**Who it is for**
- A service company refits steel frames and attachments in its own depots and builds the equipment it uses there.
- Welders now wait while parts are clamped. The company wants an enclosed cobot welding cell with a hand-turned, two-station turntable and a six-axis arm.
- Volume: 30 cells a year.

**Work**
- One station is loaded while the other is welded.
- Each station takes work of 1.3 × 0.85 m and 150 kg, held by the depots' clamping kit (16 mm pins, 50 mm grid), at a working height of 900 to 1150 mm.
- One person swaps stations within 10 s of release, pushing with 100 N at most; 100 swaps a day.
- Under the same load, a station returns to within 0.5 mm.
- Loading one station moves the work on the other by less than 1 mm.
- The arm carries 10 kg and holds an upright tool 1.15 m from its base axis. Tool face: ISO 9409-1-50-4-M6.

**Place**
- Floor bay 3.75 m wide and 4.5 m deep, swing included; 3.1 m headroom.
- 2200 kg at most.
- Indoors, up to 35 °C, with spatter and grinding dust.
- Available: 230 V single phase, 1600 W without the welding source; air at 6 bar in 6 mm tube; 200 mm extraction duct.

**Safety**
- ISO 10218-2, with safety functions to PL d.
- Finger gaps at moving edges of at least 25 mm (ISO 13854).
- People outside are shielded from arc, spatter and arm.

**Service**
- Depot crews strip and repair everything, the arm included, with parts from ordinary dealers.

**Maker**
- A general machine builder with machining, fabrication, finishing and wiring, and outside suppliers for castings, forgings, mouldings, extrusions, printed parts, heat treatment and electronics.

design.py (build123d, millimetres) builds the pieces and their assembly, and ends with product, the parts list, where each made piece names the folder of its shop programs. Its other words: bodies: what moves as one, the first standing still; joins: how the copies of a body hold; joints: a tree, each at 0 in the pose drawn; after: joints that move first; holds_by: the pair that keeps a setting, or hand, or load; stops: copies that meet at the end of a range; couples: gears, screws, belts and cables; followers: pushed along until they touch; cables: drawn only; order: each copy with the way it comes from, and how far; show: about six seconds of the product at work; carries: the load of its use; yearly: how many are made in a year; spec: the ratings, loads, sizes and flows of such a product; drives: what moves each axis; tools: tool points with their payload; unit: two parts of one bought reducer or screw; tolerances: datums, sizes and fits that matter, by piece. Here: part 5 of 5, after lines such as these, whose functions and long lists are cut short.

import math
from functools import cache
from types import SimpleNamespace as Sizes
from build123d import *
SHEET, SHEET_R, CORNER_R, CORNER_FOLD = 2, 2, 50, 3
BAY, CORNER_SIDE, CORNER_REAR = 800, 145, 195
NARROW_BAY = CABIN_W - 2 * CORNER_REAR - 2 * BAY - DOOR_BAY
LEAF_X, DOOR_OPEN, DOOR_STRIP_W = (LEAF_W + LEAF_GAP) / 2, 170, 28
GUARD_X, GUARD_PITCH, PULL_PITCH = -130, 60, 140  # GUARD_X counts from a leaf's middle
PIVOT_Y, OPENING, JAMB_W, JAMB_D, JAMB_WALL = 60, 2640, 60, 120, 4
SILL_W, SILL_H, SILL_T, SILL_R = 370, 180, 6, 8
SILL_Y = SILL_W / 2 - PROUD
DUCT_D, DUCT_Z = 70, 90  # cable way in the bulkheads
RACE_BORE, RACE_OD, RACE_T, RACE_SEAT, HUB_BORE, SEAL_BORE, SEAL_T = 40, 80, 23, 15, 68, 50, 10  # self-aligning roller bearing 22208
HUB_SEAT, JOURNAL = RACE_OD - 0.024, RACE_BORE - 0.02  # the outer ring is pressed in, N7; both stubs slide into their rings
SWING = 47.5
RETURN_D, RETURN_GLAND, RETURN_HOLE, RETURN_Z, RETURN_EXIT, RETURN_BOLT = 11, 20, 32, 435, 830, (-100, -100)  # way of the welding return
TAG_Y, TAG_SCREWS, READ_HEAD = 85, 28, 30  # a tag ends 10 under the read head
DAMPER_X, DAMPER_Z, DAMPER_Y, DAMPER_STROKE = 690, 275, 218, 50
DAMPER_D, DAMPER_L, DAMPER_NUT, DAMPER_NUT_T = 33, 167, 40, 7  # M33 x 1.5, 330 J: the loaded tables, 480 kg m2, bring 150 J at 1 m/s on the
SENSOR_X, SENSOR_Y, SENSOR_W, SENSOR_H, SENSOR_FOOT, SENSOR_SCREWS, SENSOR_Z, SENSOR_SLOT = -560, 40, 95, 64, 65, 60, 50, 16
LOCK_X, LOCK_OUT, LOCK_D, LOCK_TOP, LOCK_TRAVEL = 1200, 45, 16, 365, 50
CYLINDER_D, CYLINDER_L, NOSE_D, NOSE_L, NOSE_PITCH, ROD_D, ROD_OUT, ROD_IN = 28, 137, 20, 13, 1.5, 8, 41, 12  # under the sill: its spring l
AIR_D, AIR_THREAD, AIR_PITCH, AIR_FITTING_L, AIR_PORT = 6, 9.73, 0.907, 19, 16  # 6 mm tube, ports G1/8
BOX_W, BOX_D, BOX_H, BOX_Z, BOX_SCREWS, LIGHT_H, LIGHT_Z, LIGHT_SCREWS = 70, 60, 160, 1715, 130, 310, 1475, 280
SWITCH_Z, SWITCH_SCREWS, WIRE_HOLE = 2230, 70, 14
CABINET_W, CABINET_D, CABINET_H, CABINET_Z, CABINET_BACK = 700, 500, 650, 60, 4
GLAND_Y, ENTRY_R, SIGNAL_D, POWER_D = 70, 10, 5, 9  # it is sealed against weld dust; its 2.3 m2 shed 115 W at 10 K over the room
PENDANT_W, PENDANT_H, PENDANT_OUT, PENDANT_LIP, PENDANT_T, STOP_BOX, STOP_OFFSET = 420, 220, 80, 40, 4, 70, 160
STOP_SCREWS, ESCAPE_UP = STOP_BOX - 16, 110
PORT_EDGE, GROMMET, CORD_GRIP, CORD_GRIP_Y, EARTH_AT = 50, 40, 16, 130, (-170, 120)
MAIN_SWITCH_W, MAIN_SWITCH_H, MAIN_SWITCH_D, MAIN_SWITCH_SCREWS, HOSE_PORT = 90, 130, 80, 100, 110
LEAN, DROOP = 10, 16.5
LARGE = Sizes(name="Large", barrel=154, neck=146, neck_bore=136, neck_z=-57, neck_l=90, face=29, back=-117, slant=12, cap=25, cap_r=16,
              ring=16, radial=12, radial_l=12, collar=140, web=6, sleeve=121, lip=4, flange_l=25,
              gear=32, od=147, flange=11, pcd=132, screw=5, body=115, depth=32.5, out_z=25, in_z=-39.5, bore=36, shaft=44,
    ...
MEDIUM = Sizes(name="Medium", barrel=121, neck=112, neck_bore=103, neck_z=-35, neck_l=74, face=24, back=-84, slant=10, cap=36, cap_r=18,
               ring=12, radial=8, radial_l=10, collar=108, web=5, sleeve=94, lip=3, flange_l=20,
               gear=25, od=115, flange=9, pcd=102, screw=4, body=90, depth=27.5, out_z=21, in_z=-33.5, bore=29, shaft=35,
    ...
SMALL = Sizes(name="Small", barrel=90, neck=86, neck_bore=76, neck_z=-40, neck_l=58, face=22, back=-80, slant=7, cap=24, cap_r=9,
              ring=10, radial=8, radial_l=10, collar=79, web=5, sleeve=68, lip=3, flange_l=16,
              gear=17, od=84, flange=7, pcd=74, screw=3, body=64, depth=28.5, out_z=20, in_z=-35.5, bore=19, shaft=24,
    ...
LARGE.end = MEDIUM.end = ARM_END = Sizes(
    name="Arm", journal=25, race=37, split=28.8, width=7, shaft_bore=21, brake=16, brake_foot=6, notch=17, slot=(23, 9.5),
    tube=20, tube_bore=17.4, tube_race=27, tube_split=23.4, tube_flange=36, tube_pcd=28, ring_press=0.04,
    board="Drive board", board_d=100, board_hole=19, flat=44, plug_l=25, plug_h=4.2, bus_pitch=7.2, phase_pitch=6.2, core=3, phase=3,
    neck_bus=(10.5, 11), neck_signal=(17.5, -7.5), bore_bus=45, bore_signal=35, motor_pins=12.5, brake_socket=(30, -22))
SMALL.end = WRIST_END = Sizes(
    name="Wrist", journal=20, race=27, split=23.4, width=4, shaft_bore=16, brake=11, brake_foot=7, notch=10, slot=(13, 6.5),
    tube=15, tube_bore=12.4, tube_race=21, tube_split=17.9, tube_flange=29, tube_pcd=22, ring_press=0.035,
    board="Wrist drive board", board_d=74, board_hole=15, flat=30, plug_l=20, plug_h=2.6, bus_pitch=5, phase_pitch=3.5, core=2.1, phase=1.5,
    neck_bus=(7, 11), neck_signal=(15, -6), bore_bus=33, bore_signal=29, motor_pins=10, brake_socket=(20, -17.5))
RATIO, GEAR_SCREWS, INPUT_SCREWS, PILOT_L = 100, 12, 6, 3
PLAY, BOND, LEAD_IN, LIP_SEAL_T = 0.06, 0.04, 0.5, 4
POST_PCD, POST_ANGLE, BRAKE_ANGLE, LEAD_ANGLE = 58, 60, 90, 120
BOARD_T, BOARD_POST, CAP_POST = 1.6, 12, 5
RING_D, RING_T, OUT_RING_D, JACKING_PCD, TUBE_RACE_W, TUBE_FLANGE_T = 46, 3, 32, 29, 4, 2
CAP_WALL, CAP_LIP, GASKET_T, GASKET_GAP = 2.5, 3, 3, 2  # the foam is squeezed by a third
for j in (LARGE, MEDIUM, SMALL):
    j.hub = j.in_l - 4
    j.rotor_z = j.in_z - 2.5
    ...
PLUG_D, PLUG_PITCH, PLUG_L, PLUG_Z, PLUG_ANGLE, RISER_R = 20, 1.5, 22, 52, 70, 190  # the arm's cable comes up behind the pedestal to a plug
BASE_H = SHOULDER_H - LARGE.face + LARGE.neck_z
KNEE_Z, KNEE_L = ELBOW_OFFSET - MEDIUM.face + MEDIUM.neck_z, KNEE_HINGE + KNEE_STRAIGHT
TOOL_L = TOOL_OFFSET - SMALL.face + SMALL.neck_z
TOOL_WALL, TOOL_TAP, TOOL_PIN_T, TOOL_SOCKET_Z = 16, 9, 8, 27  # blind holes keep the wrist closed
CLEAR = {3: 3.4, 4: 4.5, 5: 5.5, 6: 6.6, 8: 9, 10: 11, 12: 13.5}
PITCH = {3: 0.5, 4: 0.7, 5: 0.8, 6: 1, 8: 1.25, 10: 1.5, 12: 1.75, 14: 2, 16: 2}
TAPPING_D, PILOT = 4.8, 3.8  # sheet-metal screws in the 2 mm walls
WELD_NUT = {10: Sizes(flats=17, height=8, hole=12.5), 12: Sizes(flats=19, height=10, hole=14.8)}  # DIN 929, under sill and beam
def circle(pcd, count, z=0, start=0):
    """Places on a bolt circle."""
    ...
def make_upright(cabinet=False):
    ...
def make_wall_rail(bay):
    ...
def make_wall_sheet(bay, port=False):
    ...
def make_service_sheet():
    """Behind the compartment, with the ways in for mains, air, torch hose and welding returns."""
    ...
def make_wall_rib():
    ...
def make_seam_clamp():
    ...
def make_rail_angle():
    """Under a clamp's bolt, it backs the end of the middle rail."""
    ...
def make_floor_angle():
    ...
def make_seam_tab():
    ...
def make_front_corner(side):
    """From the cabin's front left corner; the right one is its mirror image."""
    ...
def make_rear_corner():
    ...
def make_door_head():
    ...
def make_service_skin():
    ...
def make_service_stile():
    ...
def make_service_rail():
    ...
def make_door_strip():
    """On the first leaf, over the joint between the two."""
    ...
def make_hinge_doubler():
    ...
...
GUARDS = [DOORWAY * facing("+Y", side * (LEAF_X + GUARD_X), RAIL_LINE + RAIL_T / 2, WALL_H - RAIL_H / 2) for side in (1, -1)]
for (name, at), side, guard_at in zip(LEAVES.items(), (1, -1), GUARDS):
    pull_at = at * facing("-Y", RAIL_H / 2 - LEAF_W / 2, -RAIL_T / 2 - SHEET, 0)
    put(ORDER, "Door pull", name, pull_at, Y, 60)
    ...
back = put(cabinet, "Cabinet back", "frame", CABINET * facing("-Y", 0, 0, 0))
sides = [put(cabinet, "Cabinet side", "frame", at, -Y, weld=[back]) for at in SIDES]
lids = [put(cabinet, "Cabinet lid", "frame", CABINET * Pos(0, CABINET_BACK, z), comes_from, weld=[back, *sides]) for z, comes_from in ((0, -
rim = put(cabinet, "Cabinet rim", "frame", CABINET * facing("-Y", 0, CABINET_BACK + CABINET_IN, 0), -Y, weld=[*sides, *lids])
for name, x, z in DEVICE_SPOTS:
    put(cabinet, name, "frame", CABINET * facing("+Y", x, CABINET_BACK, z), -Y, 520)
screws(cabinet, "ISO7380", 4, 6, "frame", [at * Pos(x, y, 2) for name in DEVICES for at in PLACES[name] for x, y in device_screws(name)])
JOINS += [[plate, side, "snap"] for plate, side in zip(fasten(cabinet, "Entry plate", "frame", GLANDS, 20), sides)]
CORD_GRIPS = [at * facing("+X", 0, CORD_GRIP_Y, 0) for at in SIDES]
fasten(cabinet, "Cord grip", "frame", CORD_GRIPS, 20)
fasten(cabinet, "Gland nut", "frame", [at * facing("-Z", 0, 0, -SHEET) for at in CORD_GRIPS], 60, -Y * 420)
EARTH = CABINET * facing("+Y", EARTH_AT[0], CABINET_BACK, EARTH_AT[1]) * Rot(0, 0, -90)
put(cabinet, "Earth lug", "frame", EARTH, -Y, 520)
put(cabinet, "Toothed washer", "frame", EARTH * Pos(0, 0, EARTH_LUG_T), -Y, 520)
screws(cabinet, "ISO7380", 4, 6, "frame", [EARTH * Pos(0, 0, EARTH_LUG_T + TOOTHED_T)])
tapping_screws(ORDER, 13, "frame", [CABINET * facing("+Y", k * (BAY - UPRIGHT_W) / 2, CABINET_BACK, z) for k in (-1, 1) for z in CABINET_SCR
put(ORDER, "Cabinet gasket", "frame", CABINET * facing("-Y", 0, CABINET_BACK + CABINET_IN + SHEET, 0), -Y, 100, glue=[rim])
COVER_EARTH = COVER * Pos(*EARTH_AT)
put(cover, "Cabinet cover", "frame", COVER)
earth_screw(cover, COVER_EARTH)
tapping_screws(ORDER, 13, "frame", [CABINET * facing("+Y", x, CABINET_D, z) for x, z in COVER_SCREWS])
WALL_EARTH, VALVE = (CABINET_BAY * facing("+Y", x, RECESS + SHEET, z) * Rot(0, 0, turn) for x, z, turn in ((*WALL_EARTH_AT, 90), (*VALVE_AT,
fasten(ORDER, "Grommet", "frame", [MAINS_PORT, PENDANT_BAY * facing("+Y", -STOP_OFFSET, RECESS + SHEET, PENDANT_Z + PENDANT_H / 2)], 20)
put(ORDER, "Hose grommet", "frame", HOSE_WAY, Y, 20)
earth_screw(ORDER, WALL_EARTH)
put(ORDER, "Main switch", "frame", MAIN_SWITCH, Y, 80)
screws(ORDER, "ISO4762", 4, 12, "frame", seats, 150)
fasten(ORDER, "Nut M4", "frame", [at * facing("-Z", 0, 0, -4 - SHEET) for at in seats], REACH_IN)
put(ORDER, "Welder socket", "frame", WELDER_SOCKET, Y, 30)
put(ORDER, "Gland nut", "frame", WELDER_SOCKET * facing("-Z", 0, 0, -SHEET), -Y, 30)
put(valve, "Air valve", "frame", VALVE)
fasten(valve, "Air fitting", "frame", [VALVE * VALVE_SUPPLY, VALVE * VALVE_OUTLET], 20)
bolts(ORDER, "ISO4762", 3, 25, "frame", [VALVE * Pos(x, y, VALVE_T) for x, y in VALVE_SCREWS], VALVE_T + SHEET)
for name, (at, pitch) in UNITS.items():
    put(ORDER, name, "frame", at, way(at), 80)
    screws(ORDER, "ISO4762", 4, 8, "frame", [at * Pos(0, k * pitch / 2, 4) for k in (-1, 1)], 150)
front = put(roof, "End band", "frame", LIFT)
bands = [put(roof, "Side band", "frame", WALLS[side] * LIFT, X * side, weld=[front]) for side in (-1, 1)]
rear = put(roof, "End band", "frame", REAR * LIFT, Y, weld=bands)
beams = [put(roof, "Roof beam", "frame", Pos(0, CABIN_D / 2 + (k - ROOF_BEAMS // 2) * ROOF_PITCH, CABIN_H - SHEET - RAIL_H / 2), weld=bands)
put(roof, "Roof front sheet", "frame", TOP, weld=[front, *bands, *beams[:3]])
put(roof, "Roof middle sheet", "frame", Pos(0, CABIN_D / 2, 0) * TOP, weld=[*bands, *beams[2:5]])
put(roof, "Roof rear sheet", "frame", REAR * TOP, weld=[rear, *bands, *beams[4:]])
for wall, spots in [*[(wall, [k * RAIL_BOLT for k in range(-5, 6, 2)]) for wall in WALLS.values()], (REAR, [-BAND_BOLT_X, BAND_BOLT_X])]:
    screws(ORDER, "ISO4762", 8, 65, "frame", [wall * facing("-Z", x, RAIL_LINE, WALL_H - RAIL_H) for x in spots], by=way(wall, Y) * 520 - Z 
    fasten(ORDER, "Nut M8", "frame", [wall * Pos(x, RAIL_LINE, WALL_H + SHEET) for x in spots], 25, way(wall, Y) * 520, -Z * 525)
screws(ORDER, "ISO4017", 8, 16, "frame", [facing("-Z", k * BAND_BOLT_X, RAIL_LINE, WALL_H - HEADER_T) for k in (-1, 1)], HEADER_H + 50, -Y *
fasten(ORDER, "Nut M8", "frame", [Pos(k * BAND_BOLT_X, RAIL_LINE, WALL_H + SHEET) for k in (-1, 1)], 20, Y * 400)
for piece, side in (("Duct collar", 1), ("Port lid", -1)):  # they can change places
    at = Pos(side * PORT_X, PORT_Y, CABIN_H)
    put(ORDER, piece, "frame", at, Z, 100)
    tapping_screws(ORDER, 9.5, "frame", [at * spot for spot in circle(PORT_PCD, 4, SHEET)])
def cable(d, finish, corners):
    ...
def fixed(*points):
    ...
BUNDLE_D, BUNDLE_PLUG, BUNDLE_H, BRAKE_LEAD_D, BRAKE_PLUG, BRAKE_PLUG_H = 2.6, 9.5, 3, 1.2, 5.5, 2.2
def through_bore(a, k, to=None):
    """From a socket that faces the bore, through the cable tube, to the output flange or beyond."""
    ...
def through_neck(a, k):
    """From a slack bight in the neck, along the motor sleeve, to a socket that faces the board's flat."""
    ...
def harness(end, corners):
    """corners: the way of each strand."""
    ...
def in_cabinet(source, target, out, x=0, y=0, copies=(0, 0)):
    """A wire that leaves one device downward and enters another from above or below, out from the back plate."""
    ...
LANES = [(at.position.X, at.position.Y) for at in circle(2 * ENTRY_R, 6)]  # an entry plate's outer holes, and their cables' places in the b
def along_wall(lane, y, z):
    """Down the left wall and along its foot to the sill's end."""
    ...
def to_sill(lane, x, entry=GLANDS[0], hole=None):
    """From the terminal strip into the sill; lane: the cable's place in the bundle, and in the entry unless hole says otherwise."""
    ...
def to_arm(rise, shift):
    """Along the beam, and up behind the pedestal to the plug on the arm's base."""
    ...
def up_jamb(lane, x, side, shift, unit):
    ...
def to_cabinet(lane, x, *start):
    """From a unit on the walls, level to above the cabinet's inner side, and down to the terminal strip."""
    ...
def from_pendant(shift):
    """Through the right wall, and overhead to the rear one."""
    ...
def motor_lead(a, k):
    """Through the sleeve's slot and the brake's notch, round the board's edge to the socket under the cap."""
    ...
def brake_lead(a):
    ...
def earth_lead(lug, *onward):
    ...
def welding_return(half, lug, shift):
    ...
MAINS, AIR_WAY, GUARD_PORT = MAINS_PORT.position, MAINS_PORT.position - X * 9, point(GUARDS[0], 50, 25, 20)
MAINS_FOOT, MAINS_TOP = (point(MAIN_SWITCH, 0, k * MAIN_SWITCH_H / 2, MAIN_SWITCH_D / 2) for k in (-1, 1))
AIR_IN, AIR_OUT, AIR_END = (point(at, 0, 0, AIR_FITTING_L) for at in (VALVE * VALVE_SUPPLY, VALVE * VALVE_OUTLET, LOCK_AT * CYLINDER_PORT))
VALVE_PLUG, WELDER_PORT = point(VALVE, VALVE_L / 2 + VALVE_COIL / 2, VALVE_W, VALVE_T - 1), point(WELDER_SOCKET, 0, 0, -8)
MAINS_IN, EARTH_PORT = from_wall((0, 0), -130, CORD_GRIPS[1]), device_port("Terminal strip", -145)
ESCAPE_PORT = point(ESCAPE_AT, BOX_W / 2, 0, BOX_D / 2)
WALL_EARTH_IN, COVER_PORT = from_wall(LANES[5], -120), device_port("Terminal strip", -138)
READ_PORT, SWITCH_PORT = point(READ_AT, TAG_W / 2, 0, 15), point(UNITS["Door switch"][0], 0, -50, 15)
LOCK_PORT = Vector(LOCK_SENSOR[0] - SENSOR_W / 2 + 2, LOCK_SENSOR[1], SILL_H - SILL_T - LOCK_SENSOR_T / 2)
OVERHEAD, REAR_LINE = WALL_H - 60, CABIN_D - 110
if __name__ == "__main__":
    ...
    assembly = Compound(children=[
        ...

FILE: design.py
        *[at * make_screw("ISO4762", 8, 45) for at in PLACES["Cap screw M8x45"]],  # Cap screw M8x45
        *[at * make_wall_rib() for at in PLACES["Wall rib"]],  # Wall rib
        *[at * make_seam_clamp() for at in PLACES["Seam clamp"]],  # Seam clamp
        *[at * make_rail_angle() for at in PLACES["Rail angle"]],  # Rail angle
        *[at * make_screw("ISO4762", 8, 75) for at in PLACES["Cap screw M8x75"]],  # Cap screw M8x75
        *[at * make_seam_tab() for at in PLACES["Seam tab"]],  # Seam tab
        *[at * make_tapping_screw(9.5) for at in PLACES["Tapping screw 9.5"]],  # Tapping screw 9.5
        *[at * make_floor_angle() for at in PLACES["Floor angle"]],  # Floor angle
        *[at * make_rear_corner() for at in PLACES["Rear corner"]],  # Rear corner
        *[at * make_front_corner(1) for at in PLACES["Right front corner"]],  # Right front corner
        *[at * make_wall_sheet(BAY, port=True) for at in PLACES["Ported sheet"]],  # Ported sheet
        *[at * make_pendant_bracket() for at in PLACES["Pendant bracket"]],  # Pendant bracket
        *[at * make_upright(cabinet=True) for at in PLACES["Cabinet upright"]],  # Cabinet upright
        *[at * make_service_sheet() for at in PLACES["Service sheet"]],  # Service sheet
        *[at * make_button_plate() for at in PLACES["Button plate"]],  # Button plate
        *[at * make_wall_rail(NARROW_BAY) for at in PLACES["Narrow rail"]],  # Narrow rail
        *[at * make_wall_sheet(NARROW_BAY) for at in PLACES["Narrow sheet"]],  # Narrow sheet
        *[at * make_door_head() for at in PLACES["Door head"]],  # Door head
        *[at * make_service_stile() for at in PLACES["Service stile"]],  # Service stile
        *[at * make_service_rail() for at in PLACES["Service rail"]],  # Service rail
        *[at * make_service_skin() for at in PLACES["Service skin"]],  # Service skin
        *[at * make_hinge_doubler() for at in PLACES["Hinge doubler"]],  # Hinge doubler
        *[at * make_hinge_leaf(fixed=True) for at in PLACES["Hinge fixed leaf"]],  # Hinge fixed leaf
        *[at * make_hinge_leaf(fixed=False) for at in PLACES["Hinge moving leaf"]],  # Hinge moving leaf
        *[at * make_door_strip() for at in PLACES["Door strip"]],  # Door strip
        *[at * make_door_pull() for at in PLACES["Door pull"]],  # Door pull
        *[at * make_tapping_screw(13) for at in PLACES["Tapping screw 13"]],  # Tapping screw 13
        *[at * make_door_knob() for at in PLACES["Door knob"]],  # Door knob
        *[at * make_block(90, 36, ARMATURE_T, GUARD_PITCH, CLEAR[5], 1.5) for at in PLACES["Guard lock armature"]],  # Guard lock armature
        *[at * make_guard_lock() for at in PLACES["Guard lock magnet"]],  # Guard lock magnet
        *[at * make_cabinet_back() for at in PLACES["Cabinet back"]],  # Cabinet back
        *[at * make_cabinet_side() for at in PLACES["Cabinet side"]],  # Cabinet side
        *[at * make_cabinet_lid() for at in PLACES["Cabinet lid"]],  # Cabinet lid
        *[at * make_cabinet_rim(PILOT, SHEET) for at in PLACES["Cabinet rim"]],  # Cabinet rim
        *[at * make_device("Drive supply") for at in PLACES["Drive supply"]],  # Drive supply

        *[at * make_device("Control supply") for at in PLACES["Control supply"]],  # Control supply
        *[at * make_device("Contactor") for at in PLACES["Contactor"]],  # Contactor
        *[at * make_device("Brake chopper") for at in PLACES["Brake chopper"]],  # Brake chopper
        *[at * make_device("Safety relay") for at in PLACES["Safety relay"]],  # Safety relay
        *[at * make_device("Motion controller") for at in PLACES["Motion controller"]],  # Motion controller
        *[at * make_device("Terminal strip") for at in PLACES["Terminal strip"]],  # Terminal strip
        *[at * make_screw("ISO7380", 4, 6) for at in PLACES["Button screw M4x6"]],  # Button screw M4x6
        *[at * make_entry_plate() for at in PLACES["Entry plate"]],  # Entry plate
        *[at * make_cord_grip(CORD_GRIP, 19, 23, POWER_D) for at in PLACES["Cord grip"]],  # Cord grip
        *[at * make_gland_nut() for at in PLACES["Gland nut"]],  # Gland nut
        *[at * make_cable_lug(4) for at in PLACES["Earth lug"]],  # Earth lug
        *[at * make_ring(4.3, 8, TOOTHED_T) for at in PLACES["Toothed washer"]],  # Toothed washer
        *[at * make_cabinet_rim(CLEAR[5], GASKET_T) for at in PLACES["Cabinet gasket"]],  # Cabinet gasket
        *[at * make_cabinet_cover() for at in PLACES["Cabinet cover"]],  # Cabinet cover
        *[at * make_screw("ISO7380", 4, 8) for at in PLACES["Button screw M4x8"]],  # Button screw M4x8
        *[at * make_nut(4) for at in PLACES["Nut M4"]],  # Nut M4
        *[at * make_grommet(GROMMET, 32, SHEET) for at in PLACES["Grommet"]],  # Grommet
        *[at * make_grommet(HOSE_PORT, 70, SHEET) for at in PLACES["Hose grommet"]],  # Hose grommet
        *[at * make_control_box(MAIN_SWITCH_W, MAIN_SWITCH_H, MAIN_SWITCH_D, MAIN_SWITCH_SCREWS, "isolator") for at in PLACES["Main switch"]],  # Main switch
        *[at * make_screw("ISO4762", 4, 12) for at in PLACES["Cap screw M4x12"]],  # Cap screw M4x12
        *[at * make_panel_connector(CORD_GRIP, 8, 22, 14) for at in PLACES["Welder socket"]],  # Welder socket
        *[at * make_air_valve() for at in PLACES["Air valve"]],  # Air valve
        *[at * make_screw("ISO4762", 3, 25) for at in PLACES["Cap screw M3x25"]],  # Cap screw M3x25
        *[at * make_nut(3) for at in PLACES["Nut M3"]],  # Nut M3
        *[at * make_control_box(BOX_W, BOX_H, BOX_D, BOX_SCREWS, "station") for at in PLACES["Start button box"]],  # Start button box
        *[at * make_control_box(BOX_W, BOX_H, BOX_D, BOX_SCREWS, "selector") for at in PLACES["Selector switch box"]],  # Selector switch box
        *[at * make_control_box(BOX_W, LIGHT_H, BOX_D, LIGHT_SCREWS, "light") for at in PLACES["Status light"]],  # Status light
        *[at * make_control_box(BOX_W, 100, 30, SWITCH_SCREWS, "switch") for at in PLACES["Door switch"]],  # Door switch
        *[at * make_control_box(STOP_BOX, STOP_BOX, 55, STOP_SCREWS, "stop") for at in PLACES["Emergency stop"]],  # Emergency stop
        *[at * make_control_box(BOX_W, BOX_H, BOX_D, BOX_SCREWS, "station") for at in PLACES["Inner emergency stop"]],  # Inner emergency stop
        *[at * make_end_band() for at in PLACES["End band"]],  # End band
        *[at * make_side_band() for at in PLACES["Side band"]],  # Side band
        *[at * make_roof_beam() for at in PLACES["Roof beam"]],  # Roof beam
        *[at * make_roof_end_sheet(ports=False) for at in PLACES["Roof front sheet"]],  # Roof front sheet
        *[at * make_roof_middle_sheet() for at in PLACES["Roof middle sheet"]],  # Roof middle sheet
        *[at * make_roof_end_sheet(ports=True) for at in PLACES["Roof rear sheet"]],  # Roof rear sheet
        *[at * make_screw("ISO4762", 8, 65) for at in PLACES["Cap screw M8x65"]],  # Cap screw M8x65
        *[at * make_screw("ISO4017", 8, 16) for at in PLACES["Bolt M8x16"]],  # Bolt M8x16
        *[at * make_duct_collar() for at in PLACES["Duct collar"]],  # Duct collar
        *[at * make_port_lid() for at in PLACES["Port lid"]],  # Port lid
    ])


def tapped(d, places, depth, pitch=None):
    """Threaded holes of a bought unit, each along its place's -z."""
    return [{"male": False, "d": d, "pitch": pitch or PITCH[d], "from": listed(at.position), "to": listed(point(at, 0, 0, -depth))} for at in places]


def stud(d, start, end, pitch=None):
    return [{"male": True, "d": d, "pitch": pitch or PITCH[d], "from": [0, 0, start], "to": [0, 0, end]}]


def made(material, finish, *names):
    return {name: {"folder": name.lower().replace(" ", "_"), "material": material, "finish": finish} for name in names}


def bought(what, material, finish, grams, **more):
    return {"bought": what, "material": material, "finish": finish, "grams": grams, **more}


def joint_pieces(j):
    size, gear = j.name, f"high-torque strain wave reducer, hollow unit {j.gear}, {RATIO} to 1, with crossed roller bearing, bore {j.bore}"
    motor = f"frameless torque motor {j.stator} x {j.stack}, bore {j.rotor_bore}, {j.motor}, Hall sensors"
    brake = f"hollow-shaft spring-applied brake {j.brake}, bore {j.end.tail} with two flats, {j.brake_d} x {j.end.brake}"
    return {
        **made("aluminium A356", WHITE, f"{size} housing"),
        **made("aluminium 6061-T6", "aluminium", f"{size} motor sleeve", f"{size} cable tube"),
        **made("aluminium 7075-T6", "aluminium", f"{size} rotor shaft", f"{size} output flange"),
        **made("PA12", WHITE, f"{size} cap"),
        **made("foam", "#dcdce0 rubber", f"{size} cap gasket"),
        f"{size} reducer housing": bought(gear, "alloy steel", "grey steel", j.gear_grams[0]),
        f"{size} reducer output": bought(gear, "bearing steel", "bright steel", j.gear_grams[1], threads=tapped(j.screw, circle(j.out_pcd, GEAR_SCREWS, j.out_z), 2 * j.screw)),
        f"{size} reducer input": bought(gear, "alloy steel", "bright steel", j.gear_grams[2], threads=tapped(j.in_screw, [at * BACKWARD for at in circle(j.in_pcd, INPUT_SCREWS, j.in_z)], INPUT_TAP)),
        f"{size} stator": bought(motor, "laminated silicon steel with potted copper windings", "copper", j.motor_grams[0]),
        f"{size} rotor": bought(motor, "steel ring with neodymium magnets", "nickel", j.motor_grams[1]),
        f"{size} brake magnet": bought(brake, "steel with a copper coil", "blackened steel", j.brake_grams[0], threads=tapped(3, [at * BACKWARD for at in circle(POST_PCD, 3, -j.end.brake, POST_ANGLE)], BRAKE_TAP)),
        f"{size} brake disc": bought(brake, "steel hub with a friction lining", "grey steel", j.brake_grams[1]),
        f"{size} lip seal": bought(f"rotary lip seal {j.collar} x {j.od + 1} x {LIP_SEAL_T}", "rubber NBR", "#dcdce0 rubber", round(j.od / 15)),
    }


def thin_bearing(name, number, bore, d, grams):
    what = f"sealed thin-section ball bearing {number}, {bore} x {d} x {TUBE_RACE_W}"
    return {f"{name} {ring} ring": bought(what, "bearing steel 100Cr6", "ground steel", grams / 2) for ring in ("outer", "inner")}


def encoder_rings(end):
    return {
        f"{end.name} motor encoder ring": bought(f"press-on magnetic encoder ring {RING_D}, bore {end.ring_bore} H7, absolute 17 bit", "stainless steel with a magnetised face", "grey steel", 42),
        f"{end.name} output encoder ring": bought(f"press-on magnetic encoder ring {OUT_RING_D}, bore {end.tube - 1} H7, absolute 19 bit", "stainless steel with a magnetised face", "grey steel", 13),
    }


GREY, DARK, WHITE, UNIT = "#cfcfcb paint", "#2c2d2f paint", "#e4e4e8 paint", "#f6f6f8 plastic"
DAMPER, HINGE_NAME = "self-compensating hydraulic shock absorber M33 x 1.5, stroke 50, 330 J", "weld-on three-knuckle hinge 16 x 80 with a fixed pin"
GUARD_LOCK = "magnetic guard lock with coded safety sensor for series wiring, 24 V 6 W, 500 N, and a permanent magnet that latches with 30 N"
CYLINDER = "single-acting round air cylinder 20 x 50, extended by its spring with 15 N, drawn in with 140 N at 6 bar, magnetic piston"
ROLLER_NAME, UCF_NAME = "spherical roller bearing 22208, 40 x 80 x 23", "flanged bearing unit UCF208, shaft 40, bolts 102 apart"
PIECES = {
    **made("mild steel S235", GREY, "Upright", "Cabinet upright", "Wall rail", "Narrow rail", "Wall rib", "Door head", "Service stile", "Service rail", "Roof beam", "Pendant bracket",
           "Sill", "Sill bulkhead", "Base beam", "Beam end", "Anchor plate", "Beam foot", "Stop post", "Damper post", "Left jamb", "Right jamb", "Jamb foot", "Jamb gusset", "Header", "Header end",
           "Bearing plate", "Hub plate", "Column plate", "Partition rail", "Far stile", "Handle stile", "Lock tab", "Tag bracket", "Tag gusset", "Table block", "Striker pad", "Striker plate",
           "Support flange", "Support cheek", "Upper strip", "Lower strip", "Support post", "Saddle", "Light frame end", "Light frame side", "Light frame joist", "Screw pad", "Edge pad", "Cabinet back",
           "Nut plate", "Upright sleeve", "Rail sleeve", "Long table sleeve", "Short table sleeve", "Column sleeve", "Stile sleeve", "Jamb bush", "Partition strut", "Button plate",
           "Post foot", "Knee cheek", "Upper cheek"),
    **made("steel DC01", GREY, "Wall sheet", "Ported sheet", "Service sheet", "Narrow sheet", "Left front corner", "Right front corner", "Rear corner", "Service skin", "Hinge doubler", "End band", "Side band",
           "Roof front sheet", "Roof middle sheet", "Roof rear sheet", "Port lid", "Door strip", "Hatch cover", "Partition skin", "Cabinet side", "Cabinet lid", "Cabinet rim", "Cabinet cover"),
    **made("foam", "black rubber", "Cabinet gasket"),
    **made("mild steel S235", "#858685 paint", "Pedestal foot", "Pedestal flange", "Pedestal tube", "Pedestal cap", "Adapter plate"),
    **{f"Dark frame {part}": {"folder": f"light_frame_{part}", "material": "mild steel S235", "finish": DARK} for part in ("end", "side", "joist")},
    **made("structural steel S355", GREY, "Column", "Lower stub", "Upper stub"),
    **made("structural steel S355", "zinc steel", "Hub", "Lock guide"),
    **made("steel DC01", "zinc steel", "Seam clamp", "Seam tab", "Rail angle", "Floor angle", "Vee shim", "Bearing shim"),
    **made("mild steel S235", "zinc steel", "Sensor bracket"),
    **made("mild steel S235", "black paint", "Handle", "Handle foot"),
    **made("alloy steel 42CrMo4", "zinc steel", "Vee block", "Striker sleeve"),
    **made("alloy steel 42CrMo4", "ground steel", "Lock pin"),
    **made("alloy steel 42CrMo4", "blackened steel", "Fixture plate"),  # bare and conducting; it is dark from plasma nitriding at a hardening shop
    **made("aluminium 6061-T6", WHITE, "Arm base", "Shoulder cone", "Upper arm tube", "Upper arm tube end", "Forearm tube", "Forearm tube end", "Tool flange"),
    **made("aluminium A356", WHITE, "Elbow"),
    **made("FR4", "green", "Drive board", "Wrist drive board"),
    **joint_pieces(LARGE), **joint_pieces(MEDIUM), **joint_pieces(SMALL), **encoder_rings(ARM_END), **encoder_rings(WRIST_END),
    **{f"Arm bearing {ring} ring": {"bought": "BEARING 6805"} for ring in ("outer", "inner")},
    **thin_bearing("Wrist bearing", 6704, WRIST_END.journal, WRIST_END.race, 6), **thin_bearing("Arm tube bearing", 6704, ARM_END.tube, ARM_END.tube_race, 6),
    **thin_bearing("Wrist tube bearing", 6702, WRIST_END.tube, WRIST_END.tube_race, 3.6),
    **{name: {"bought": standard} for name, standard in FASTENERS.items()},
    "Encoder reader": bought("twin-track magnetic encoder read head module, 3.3 V, SPI", "glass-epoxy board", "black plastic", 2),
    **{name: bought(f"male-female hexagon standoff M3 x {length} + {STUD_L}, 5.5 across flats, brass", "brass", "brass", length / 4,
                    threads=stud(3, -STUD_RELIEF, -STUD_L) + tapped(3, [Pos(0, 0, length)], STANDOFF_TAP[length])) for name, length in (("Board standoff", BOARD_POST), ("Cap standoff", CAP_POST))},
    "Base connector": bought("keyed circular panel connector M20 x 1.5, 2 x 30 A + earth + 6 signals", "nickel-plated brass", "nickel", 45, threads=stud(PLUG_D, 0, -BASE_WALL, PLUG_PITCH)),
    "Tool socket": bought("keyed M8 panel socket, 8 poles, 30 V 1.5 A", "nickel-plated brass", "nickel", 4, threads=stud(8, 0, -6, 1)),
    "Lower bearing outer ring": bought(ROLLER_NAME, "bearing steel 100Cr6", "ground steel", 190),
    "Lower bearing inner ring": bought(ROLLER_NAME, "bearing steel 100Cr6", "ground steel", 340),
    "Upper hub seal": bought("rotary shaft seal 50 x 80 x 10", "rubber NBR", "black rubber", 35),
    "Lower hub seal": bought("rotary shaft seal 40 x 68 x 10", "rubber NBR", "black rubber", 27),
    **{f"Weld nut M{d}": bought(f"hexagon weld nut DIN 929 M{d}", "cold-heading steel C10C", GREY, grams, threads=tapped(d, [Pos(0, 0, WELD_NUT[d].height)], WELD_NUT[d].height + WELD_PILOT))
       for d, grams in ((10, 10), (12, 14))},
    "Flange bearing housing": bought(UCF_NAME, "cast iron", "grey paint", 1280),
    "Flange bearing outer ring": bought(UCF_NAME, "bearing steel 100Cr6 with rubber seals", "bright steel", 341),
    "Flange bearing inner ring": bought(UCF_NAME, "bearing steel 100Cr6", "bright steel", 279),
    "Damper body": bought(DAMPER, "steel", "zinc steel", 720, threads=stud(DAMPER_D, 0, DAMPER_L, 1.5)),
    "Damper rod": bought(DAMPER, "hardened steel", "bright steel", 110),
    "Damper nut": bought("lock nut M33 x 1.5, 40 across flats", "steel", "zinc steel", 30, threads=tapped(DAMPER_D, [Pos(0, 0, DAMPER_NUT_T)], DAMPER_NUT_T, 1.5)),
    "Lock cylinder body": bought(CYLINDER, "stainless steel and aluminium", "aluminium", 190, threads=stud(NOSE_D, 0, NOSE_L, NOSE_PITCH) + tapped(AIR_THREAD, [CYLINDER_PORT], AIR_TAP, AIR_PITCH)),
    "Lock cylinder rod": bought(CYLINDER, "stainless steel", "bright steel", 55, threads=stud(ROD_D, ROD_OUT + LOCK_TRAVEL - 22, ROD_OUT + LOCK_TRAVEL)),
    "Air valve": bought("pneumatic solenoid valve 3/2, G1/8, 24 V DC 3 W, closed at rest", "aluminium", "aluminium", 106, threads=tapped(AIR_THREAD, [VALVE_SUPPLY, VALVE_EXHAUST, VALVE_OUTLET], AIR_TAP, AIR_PITCH)),
    "Air fitting": bought("push-in pneumatic fitting G1/8, 6 mm tube, straight, 10 bar", "brass", "nickel", 14, threads=stud(AIR_THREAD, 0, 1 - AIR_TAP, AIR_PITCH)),
    **{name: bought(what, "PBT with brass inserts", UNIT, 110, threads=tapped(5, [Pos(k * SENSOR_SCREWS / 2, 0, 0) * BACKWARD for k in (-1, 1)], 12)) for name, what in (
        ("Table sensor", "flush inductive sensor, 24 V 1 W, 15 mm range"), ("Lock sensor", "magnetic safety sensor, 24 V 1 W, two channels, on while it sees the magnet"))},
    "Coded tag": bought("individually coded RFID tag for the door switch", "PBT with brass inserts", UNIT, 12, threads=tapped(4, [Pos(k * TAG_SCREWS / 2, 0, 0) * BACKWARD for k in (-1, 1)], 8)),  # passive
    "Read head": bought("RFID read head for the door switch, 15 mm assured range", "PBT", UNIT, 60),
    "Door switch": bought("coded RFID safety switch that tells two tags apart, 24 V 1 W, two channels", "PBT", UNIT, 120),
    **{name: bought("control station with a latching mushroom emergency stop, two normally closed contacts, and a reset button, 24 V 2 A", "polycarbonate", finish, 320)
       for name, finish in (("Start button box", UNIT), ("Inner emergency stop", "red plastic"))},
    "Selector switch box": bought("control station with a two-channel key selector switch and a push button, 24 V 1 A", "polycarbonate", UNIT, 320),
    "Status light": bought("LED status light bar, 24 V 5 W", "polycarbonate", UNIT, 420),
    "Emergency stop": bought("emergency stop station, two normally closed contacts, 24 V 2 A, with a keyed socket for the teach pendant", "polycarbonate", "red plastic", 230),
    "Main switch": bought("enclosed main switch, two poles, 230 V 20 A, lockable with three padlocks, with two cable glands", "polycarbonate", "red plastic", 380),
    "Welder socket": bought("keyed circular panel socket M16 x 1.5, 8 poles, 24 V 2 A", "nickel-plated brass", "nickel", 25, threads=stud(CORD_GRIP, 0, -8, 1.5)),
    "Guard lock magnet": bought(GUARD_LOCK, "PBT with a steel pole plate", "grey plastic", 600),
    "Guard lock armature": bought(GUARD_LOCK, "steel", "zinc steel", 160),
    "Hinge fixed leaf": bought(HINGE_NAME, "mild steel S235", GREY, 135),
    "Hinge moving leaf": bought(HINGE_NAME, "mild steel S235", GREY, 75),
    "Door pull": bought("bow handle, holes 140 apart", "PA6-GF30", "black plastic", 90),
    "Door knob": bought("mushroom knob 40 with a through hole", "PA6-GF30", "black plastic", 28),
    "Duct collar": bought("flanged collar for a 200 mm extraction duct, galvanised", "steel", "zinc steel", 720),
    "Return lug": bought("crimp cable lug 35 mm2, M10", "copper", "tin", 25),
    "Earth lug": bought("crimp ring terminal M4, 1.5-2.5 mm2", "copper", "tin", 1),
    "Toothed washer": bought("toothed lock washer DIN 6797 for M4", "spring steel", "zinc steel", 0.1),
    "Grommet": bought("rubber grommet for a 40 mm hole, 40 x 32, 2 mm panel", "rubber", "black rubber", 6, flexible=True),
    "Entry plate": bought("rubber membrane cable entry for a 40 mm hole, seven 5 mm cables, 2 mm panel", "rubber", "black rubber", 12, flexible=True),
    "Hose grommet": bought("rubber grommet for a 110 mm hole, 110 x 70, 2 mm panel", "rubber", "black rubber", 60, flexible=True),
    "Foot grommet": bought("rubber grommet for a 44 mm hole, 44 x 34, 15 mm panel", "rubber", "black rubber", 18, flexible=True),
    "Return gland": bought("nylon cable gland M20 x 1.5, drawn tight on an 11 mm cable", "PA6", "light grey plastic", 10, threads=stud(RETURN_GLAND, 0, -7, 1.5)),
    "Column grommet": bought("rubber grommet for a 25 mm hole, 25 x 19, 6 mm panel", "rubber", "black rubber", 3, flexible=True),
    "Sill grommet": bought("rubber grommet for a 14 mm hole, 14 x 10, 6 mm panel", "rubber", "black rubber", 1, flexible=True),
    "Cord grip": bought("nylon cable gland M16 x 1.5, drawn tight on a 9 mm cable", "PA6", "light grey plastic", 6, threads=stud(CORD_GRIP, 0, -7, 1.5)),
    "Gland nut": bought("locknut M16 x 1.5, nylon", "PA6", "light grey plastic", 1.3, threads=[{"male": False, "d": CORD_GRIP, "pitch": 1.5, "from": [0, 0, 5], "to": [0, 0, 0]}]),
    "Drive supply": bought("enclosed power supply 230 V to 48 V 32 A 1500 W", "sheet steel case", "aluminium", 3400),
    "Control supply": bought("enclosed power supply 230 V to 24 V 5 A 120 W", "sheet steel case", "aluminium", 600),
    "Contactor": bought("safety contactor with a mirror contact, 48 V 40 A, coil 24 V 4 W", "PA66", "grey plastic", 480),
    "Brake chopper": bought("brake chopper with its resistor, opens at 52 V, 1500 W for a second, 50 W mean", "aluminium case", "aluminium", 700),
    "Safety relay": bought("safety controller PL d, 24 V 4 W, twelve two-channel inputs, monitored reset, six safe outputs, some delayed", "PA66", "yellow plastic", 320),
    "Motion controller": bought("motion controller with CAN FD and digital I/O, 24 V 25 W", "aluminium case", "dark grey paint", 1300),
    "Terminal strip": bought("terminal block strip with a 10 A mains fuse, DC fuses of 15 (slow), 4, 2, 2 and 1 A and earth terminals, 230 V 40 A", "PA66", "grey plastic", 650),
}
ELBOW_BEND, ELBOW_LIMIT = 90 + LEAN + DROOP, 160
PARK = {"base": -90}  # the arm stands aside while the partition swings
SHUT_LEFT, SHUT_RIGHT = -SWING, 180 - SWING


def arm_joints(a):
    """An axis, and its motor's rotor. The two large joints ride on their own outputs."""
    rides, origin = a.j is LARGE, listed(a.at.position)
    limits = [-ELBOW_LIMIT - ELBOW_BEND, ELBOW_LIMIT - ELBOW_BEND] if a is J3 else [-360, 360]
    return [{"name": a.name, "type": "hinge", "on": a.driven if rides else a.case, "moves": a.case if rides else a.driven, "at": origin, "axis": listed(way(a.at) * (-1 if rides else 1)), "range": limits},
            {"name": f"{a.name} rotor", "type": "hinge", "on": a.case, "moves": f"{a.name} rotor", "at": origin, "axis": listed(way(a.at))}]


def ring_seats(j):
    """The seats of both encoder rings are held close, so that every ring is tight."""
    seats = (("rotor shaft", j.end.ring_bore, j.post_z - 1 - RING_T / 2), ("cable tube", j.end.tube - 1, j.tube_z + RING_T / 2))
    return {f"{j.name} {piece}": {"features": [{"at": listed(((bore + j.end.ring_press) / 2, 0, z)), "size": "js7"}]} for piece, bore, z in seats}


product = {
    "name": "Cobot welding cell with turntable",
    "yearly": 30,
    "pieces": PIECES,
    "bodies": BODIES,
    "joins": JOINS,

    "joints": [
        {"name": "lock", "type": "slide", "on": "frame", "moves": "lock pin", "at": listed(LOCK_AT.position), "axis": [0, 0, 1], "range": [-LOCK_TRAVEL, 0]},
        {"name": "turntable", "type": "hinge", "on": "frame", "moves": "turntable", "at": [0, PIVOT_Y, RACE_TOP], "axis": [0, 0, 1], "range": [SHUT_LEFT, SHUT_RIGHT],
         "after": {"lock": -LOCK_TRAVEL, **PARK}, "holds_by": "hand"},
        *[{"name": f"{name} damper", "type": "slide", "on": "frame", "moves": f"{name} damper rod", "at": [side * DAMPER_X, DAMPER_NOSE, DAMPER_Z], "axis": [0, 1, 0], "range": [0, DAMPER_STROKE]}
          for side, name in ((-1, "left"), (1, "right"))],
        *[{"name": name, "type": "hinge", "on": "frame", "moves": name, "at": listed(HINGES[name].position), "axis": listed(way(HINGES[name])), "range": [0, DOOR_OPEN],
           "holds_by": [f"Guard lock magnet-{k}", f"Guard lock armature-{k}"], **after}
          for k, name, after in ((1, "service door", {}), (2, "second leaf", {"after": {"service door": DOOR_OPEN}}))],
        *[joint for a in AXES for joint in arm_joints(a)],
    ],
    "stops": [{"joint": "turntable", "at": SHUT_LEFT, "between": ["Striker sleeve-1", "Vee block-1"]},
              {"joint": "turntable", "at": SHUT_RIGHT, "between": ["Striker sleeve-1", "Vee block-2"]},
              {"joint": "lock", "at": 0, "between": ["Lock cylinder rod-1", "Lock cylinder body-1"]},
              {"joint": "lock", "at": -LOCK_TRAVEL, "between": ["Lock cylinder rod-1", "Lock cylinder body-1"]},
              {"joint": "service door", "at": 0, "between": ["Guard lock armature-1", "Guard lock magnet-1"]},
              {"joint": "second leaf", "at": 0, "between": ["Guard lock armature-2", "Guard lock magnet-2"]}],
    "followers": [{"joint": f"{name} damper", "between": [f"Damper rod-{k}", "Striker plate-1"], "toward": -1} for k, name in ((1, "left"), (2, "right"))],
    "couples": [{"follows": f"{a.name} rotor", "drive": a.name, "ratio": -RATIO, "between": [a.gear[2], a.gear[1]], "unit": True} for a in AXES],
    # rated: the motor's torque x 100 x 0.65; peak: within the reducer's repeated peak. With 10 kg at full stretch the shoulder and the elbow
    # stay within the rated torque. The lock's spring holds the pin up without air or power.
    "drives": [*[{"joint": a.name, "by": a.motor, "rated": a.j.rated, "peak": a.j.peak, "speed": a.j.speed, "brake": True} for a in AXES],
               {"joint": "lock", "by": ["Lock cylinder body-1", "Lock cylinder rod-1"], "rated": 15, "peak": 140, "speed": 300}],
    "tools": [{"on": "Tool flange-1", "at": listed(point(TOOL, 0, 0, TOOL_L)), "payload_kg": 10}],
    # 230 V 10 A: mains cable > Main switch, outside > Terminal strip (fuse) > Drive supply and Control supply. Back plate, cover and wall
    #   each have an Earth lug and a lead to the strip; the arm is earthed through its cable.
    # 48 V 15 A, and for seconds the 24 A at which the Motion controller caps the drives' sum: Drive supply > both Contactors in series > Terminal strip (slow 15 A), where the Brake chopper stays
    #   on the arm's side > power cable > Base connector > two cores from board to board: 2.5 mm2 and XT60 plugs (30 A) as far as the
    #   elbow, 1.5 mm2 and XT30 (15 A) beyond. A Drive board gives its motor 22 A, and 28 A for seconds, a Wrist drive board 5.5 and 9.5 A.
    #   Each reads both encoder rings by the Encoder reader soldered to it; the Hall sensors stay unused.
    # The signal cable and bundle (6 x 0.25 mm2) run beside them. KEEP: 48 V from before the Contactors, fused 2 A, keeps logic and encoders
    #   alive. SAFE: 48 V through two contacts of the Safety relay, fused 2 A, feeds the pulsed 24 V brakes and enables the gate drivers.
    #   TOOL: 24 V, fused 1 A, is the only supply at the Tool socket. Then ground, and the CAN FD pair, closed by 120 ohm in the Motion
    #   controller and on the last board. The loose strands take a full turn each way over 230 mm or more. Plugs are cable ends
    # 24 V 4 A: Control supply > Safety relay, Motion controller and Terminal strip (fuse). Each unit has its own cable to the strip.
    # Safety relay, inputs on two channels: three emergency stops (Start button box, Emergency stop, Inner emergency stop), Door switch with
    #   either tag, Lock sensor, both Guard locks in series, the key selector, the pendant's enabling switch; also the Contactors' mirror contacts.
    #   The start button is its monitored reset; after the service door was open, the inner station's button must be pressed first.
    #   Outputs: SAFE and the Contactors, which drop once the arm has had 0.3 s to stop; the arc's enable at the Welder socket, at once;
    #   both Guard locks; the Air valve. In teaching, a guard may stand open while the enabling switch is held, at 250 mm/s and without an arc.
    # Lock: shop air, 6 bar > Air valve > Lock cylinder. The button under the selector asks for a turn; the arm parks, the arc and the drives
    #   go off, and only then air draws the pin down. When the partition is pushed home again and the Door switch reads a tag, the valve
    #   vents and the spring sends the pin up into the tab while the hand is still on the handle.
    # Motion controller: CAN, Status light, the pendant's data, the welder's start and ready, and the Table sensor, which sees the striker
    #   only while the dark table is inside and is no safety input.
    # Welding return: a 35 mm2 cable from each Fixture plate's lug through the lower stub and out by the Hose grommet. Power source, torch
    #   and pendant are the integrator's.
    "cables": [
        cable(POWER_D, "black rubber", fixed((MAINS_FOOT.X, MAINS_FOOT.Y + 320, 25), (MAINS_FOOT.X, MAINS_FOOT.Y, 25), MAINS_FOOT)),
        cable(POWER_D, "black rubber", fixed(MAINS_TOP, (MAINS.X, MAINS_TOP.Y, MAINS.Z), (MAINS.X, MAINS_IN[0][1], MAINS.Z), (*MAINS_IN[0][:2], MAINS.Z), *MAINS_IN)),
        earth_lead(EARTH, (EARTH_PORT.X, EARTH_PORT.Y, EARTH.position.Z), EARTH_PORT),
        earth_lead(COVER_EARTH, point(COVER_EARTH, 0, 300, 120), point(COVER_EARTH, 0, -80, 300), (COVER_PORT.X, COVER_PORT.Y, CABINET_Z + 40), COVER_PORT),
        earth_lead(WALL_EARTH, point(WALL_EARTH, 0, 160, 110), (*WALL_EARTH_IN[0][:2], WALL_EARTH.position.Z), *WALL_EARTH_IN),
        in_cabinet("Drive supply", "Terminal strip", 20, -40, -135), in_cabinet("Control supply", "Terminal strip", 30, -14, -90), in_cabinet("Drive supply", "Contactor", 44, 40, -16),
        in_cabinet("Contactor", "Contactor", 150, 16, -16, (0, 1)), in_cabinet("Contactor", "Terminal strip", 56, 16, -10, (1, 0)), in_cabinet("Brake chopper", "Terminal strip", 64, 0, 30),
        *[in_cabinet("Safety relay", "Contactor", 110 + 10 * k, -16 + 8 * k, 0, (0, k)) for k in (0, 1)], in_cabinet("Control supply", "Safety relay", 100, 14, 8),
        in_cabinet("Safety relay", "Terminal strip", 40, 17, 55), in_cabinet("Motion controller", "Terminal strip", 50, -30, 100),
        cable(POWER_D, "black rubber", fixed(*to_sill((0, 0), 130, CORD_GRIPS[0]), *to_arm(0, 4))),
        cable(SIGNAL_D, "grey plastic", fixed(*to_sill((0, 19), 142, hole=(0, 0)), *to_arm(19, -10))),
        up_jamb(LANES[3], 115, -1, (0, 0), "Start button box"), up_jamb(LANES[2], 100, 1, (0, -7), "Status light"), up_jamb(LANES[1], 85, 1, (7, 0), "Selector switch box"),
        up_jamb(LANES[5], 70, 1, (-5, 6), "Door switch"),
        cable(SIGNAL_D, "grey plastic", fixed(*to_sill(LANES[4], 55), (SENSOR_WIRE_X - 120, SILL_Y - 5, DUCT_Z - 8), (SENSOR_WIRE_X, PIVOT_Y, DUCT_Z - 8), (SENSOR_WIRE_X, PIVOT_Y, SILL_H + SENSOR_Z),
                                              (SENSOR_X + SENSOR_W / 2 - 2, PIVOT_Y, SILL_H + SENSOR_Z))),
        cable(SIGNAL_D, "grey plastic", fixed(*to_sill(LANES[0], 40), (LOCK_PORT.X - 250, SILL_Y + 10, DUCT_Z), LOCK_PORT - X * 100, LOCK_PORT)),
        cable(SIGNAL_D, "grey plastic", fixed(READ_PORT, READ_PORT + X * 40, (SWITCH_PORT.X, SWITCH_PORT.Y, READ_PORT.Z), SWITCH_PORT)),
        cable(SIGNAL_D, "grey plastic", fixed(point(GUARDS[1], 50, 25, 20), point(GUARDS[0], -50, 25, 20))),
        to_cabinet(LANES[2], -110, *from_pendant(-3)), to_cabinet(LANES[3], -65, *from_pendant(3)),
        to_cabinet(LANES[1], -95, GUARD_PORT, GUARD_PORT - X * 60, (GUARD_PORT.X - 160, REAR_LINE, GUARD_PORT.Z)), to_cabinet(LANES[4], -80, ESCAPE_PORT, ESCAPE_PORT - X * 60),
        to_cabinet(LANES[0], -50, WELDER_PORT, WELDER_PORT - Y * 60), to_cabinet((0, 0), -35, VALVE_PLUG, VALVE_PLUG - Y * 90),
        cable(AIR_D, "blue plastic", fixed(AIR_WAY + Y * 400 - Z * 1150, AIR_WAY + Y * 110 - Z * 1150, AIR_WAY + Y * 110, AIR_WAY - Y * 70, AIR_IN + Z * 70, AIR_IN)),
        cable(AIR_D, "blue plastic", fixed(AIR_OUT, AIR_OUT - Z * 70, *along_wall((19, 0), 2430, 780), (AIR_END.X - 250, SILL_Y + 19, DUCT_Z), AIR_END - X * 80, AIR_END)),
        *[welding_return(half, lug, shift) for half, lug, shift in zip(TABLES, PLACES["Return lug"], (-6, 6))],
        *harness(ARM_END, lambda k: [*through_bore(J1, k, LARGE.face + BASE_H - PLUG_Z), *fixed(point(SEAT * BASE_SOCKET, 0, k * ARM_END.bus_pitch / 2, -BASE_WALL))]),
        *harness(ARM_END, lambda k: through_bore(J2, k) + through_neck(J1, k)),
        *harness(ARM_END, lambda k: through_neck(J2, k)[::-1] + through_neck(J3, k)),
        *harness(WRIST_END, lambda k: through_bore(J3, k, MEDIUM.face + KNEE_Z) + through_neck(J4, k)),
        *harness(WRIST_END, lambda k: through_bore(J4, k) + through_neck(J5, k)),
        *harness(WRIST_END, lambda k: through_bore(J5, k) + through_neck(J6, k)),
        cable(BUNDLE_D, "orange plastic", [*through_bore(J6, 0, SMALL.face + TOOL_SOCKET_Z), ("tool flange", point(TOOL * TOOL_SOCKET, 0, 0, -6))]),
        *[motor_lead(a, k) for a in AXES for k in (-1, 0, 1)],
        *[brake_lead(a) for a in AXES],
    ],
    "tolerances": {**ring_seats(LARGE), **ring_seats(MEDIUM), **ring_seats(SMALL),
                   "Hub": {"features": [{"at": listed((HUB_SEAT / 2, 0, RACE_SEAT + RACE_T / 2)), "size": "js7"}]}},
    "order": ORDER,
    "show": [
        {"move": {"lock": -LOCK_TRAVEL}, "seconds": 0.2},
        {"move": {"turntable": SHUT_LEFT}, "seconds": 1},
        {"move": {"lock": 0}, "seconds": 0.2},
        {"move": {"base": 20, "shoulder": -50, "elbow": -5, "wrist 1": -45, "wrist 2": 60, "wrist 3": 90}, "seconds": 0.9},
        {"move": {"base": -20, "shoulder": -56, "elbow": -14, "wrist 1": -48, "wrist 2": 20, "wrist 3": -90}, "seconds": 1.1, "steady": True},
        {"move": {**PARK, "shoulder": 0, "elbow": 0, "wrist 1": 0, "wrist 2": 0, "wrist 3": 0}, "seconds": 0.9},
        {"move": {"lock": -LOCK_TRAVEL}, "seconds": 0.2},
        {"move": {"turntable": SHUT_RIGHT}, "seconds": 3},
        {"move": {"lock": 0}, "seconds": 0.2},
    ],
    "carries": [{"on": ["Fixture plate-1"], "newtons": 1500}, {"on": ["Fixture plate-2"], "newtons": 1500}],
    "spec": {"grams": 1948000, "volts": 230, "watts": 1600},
}
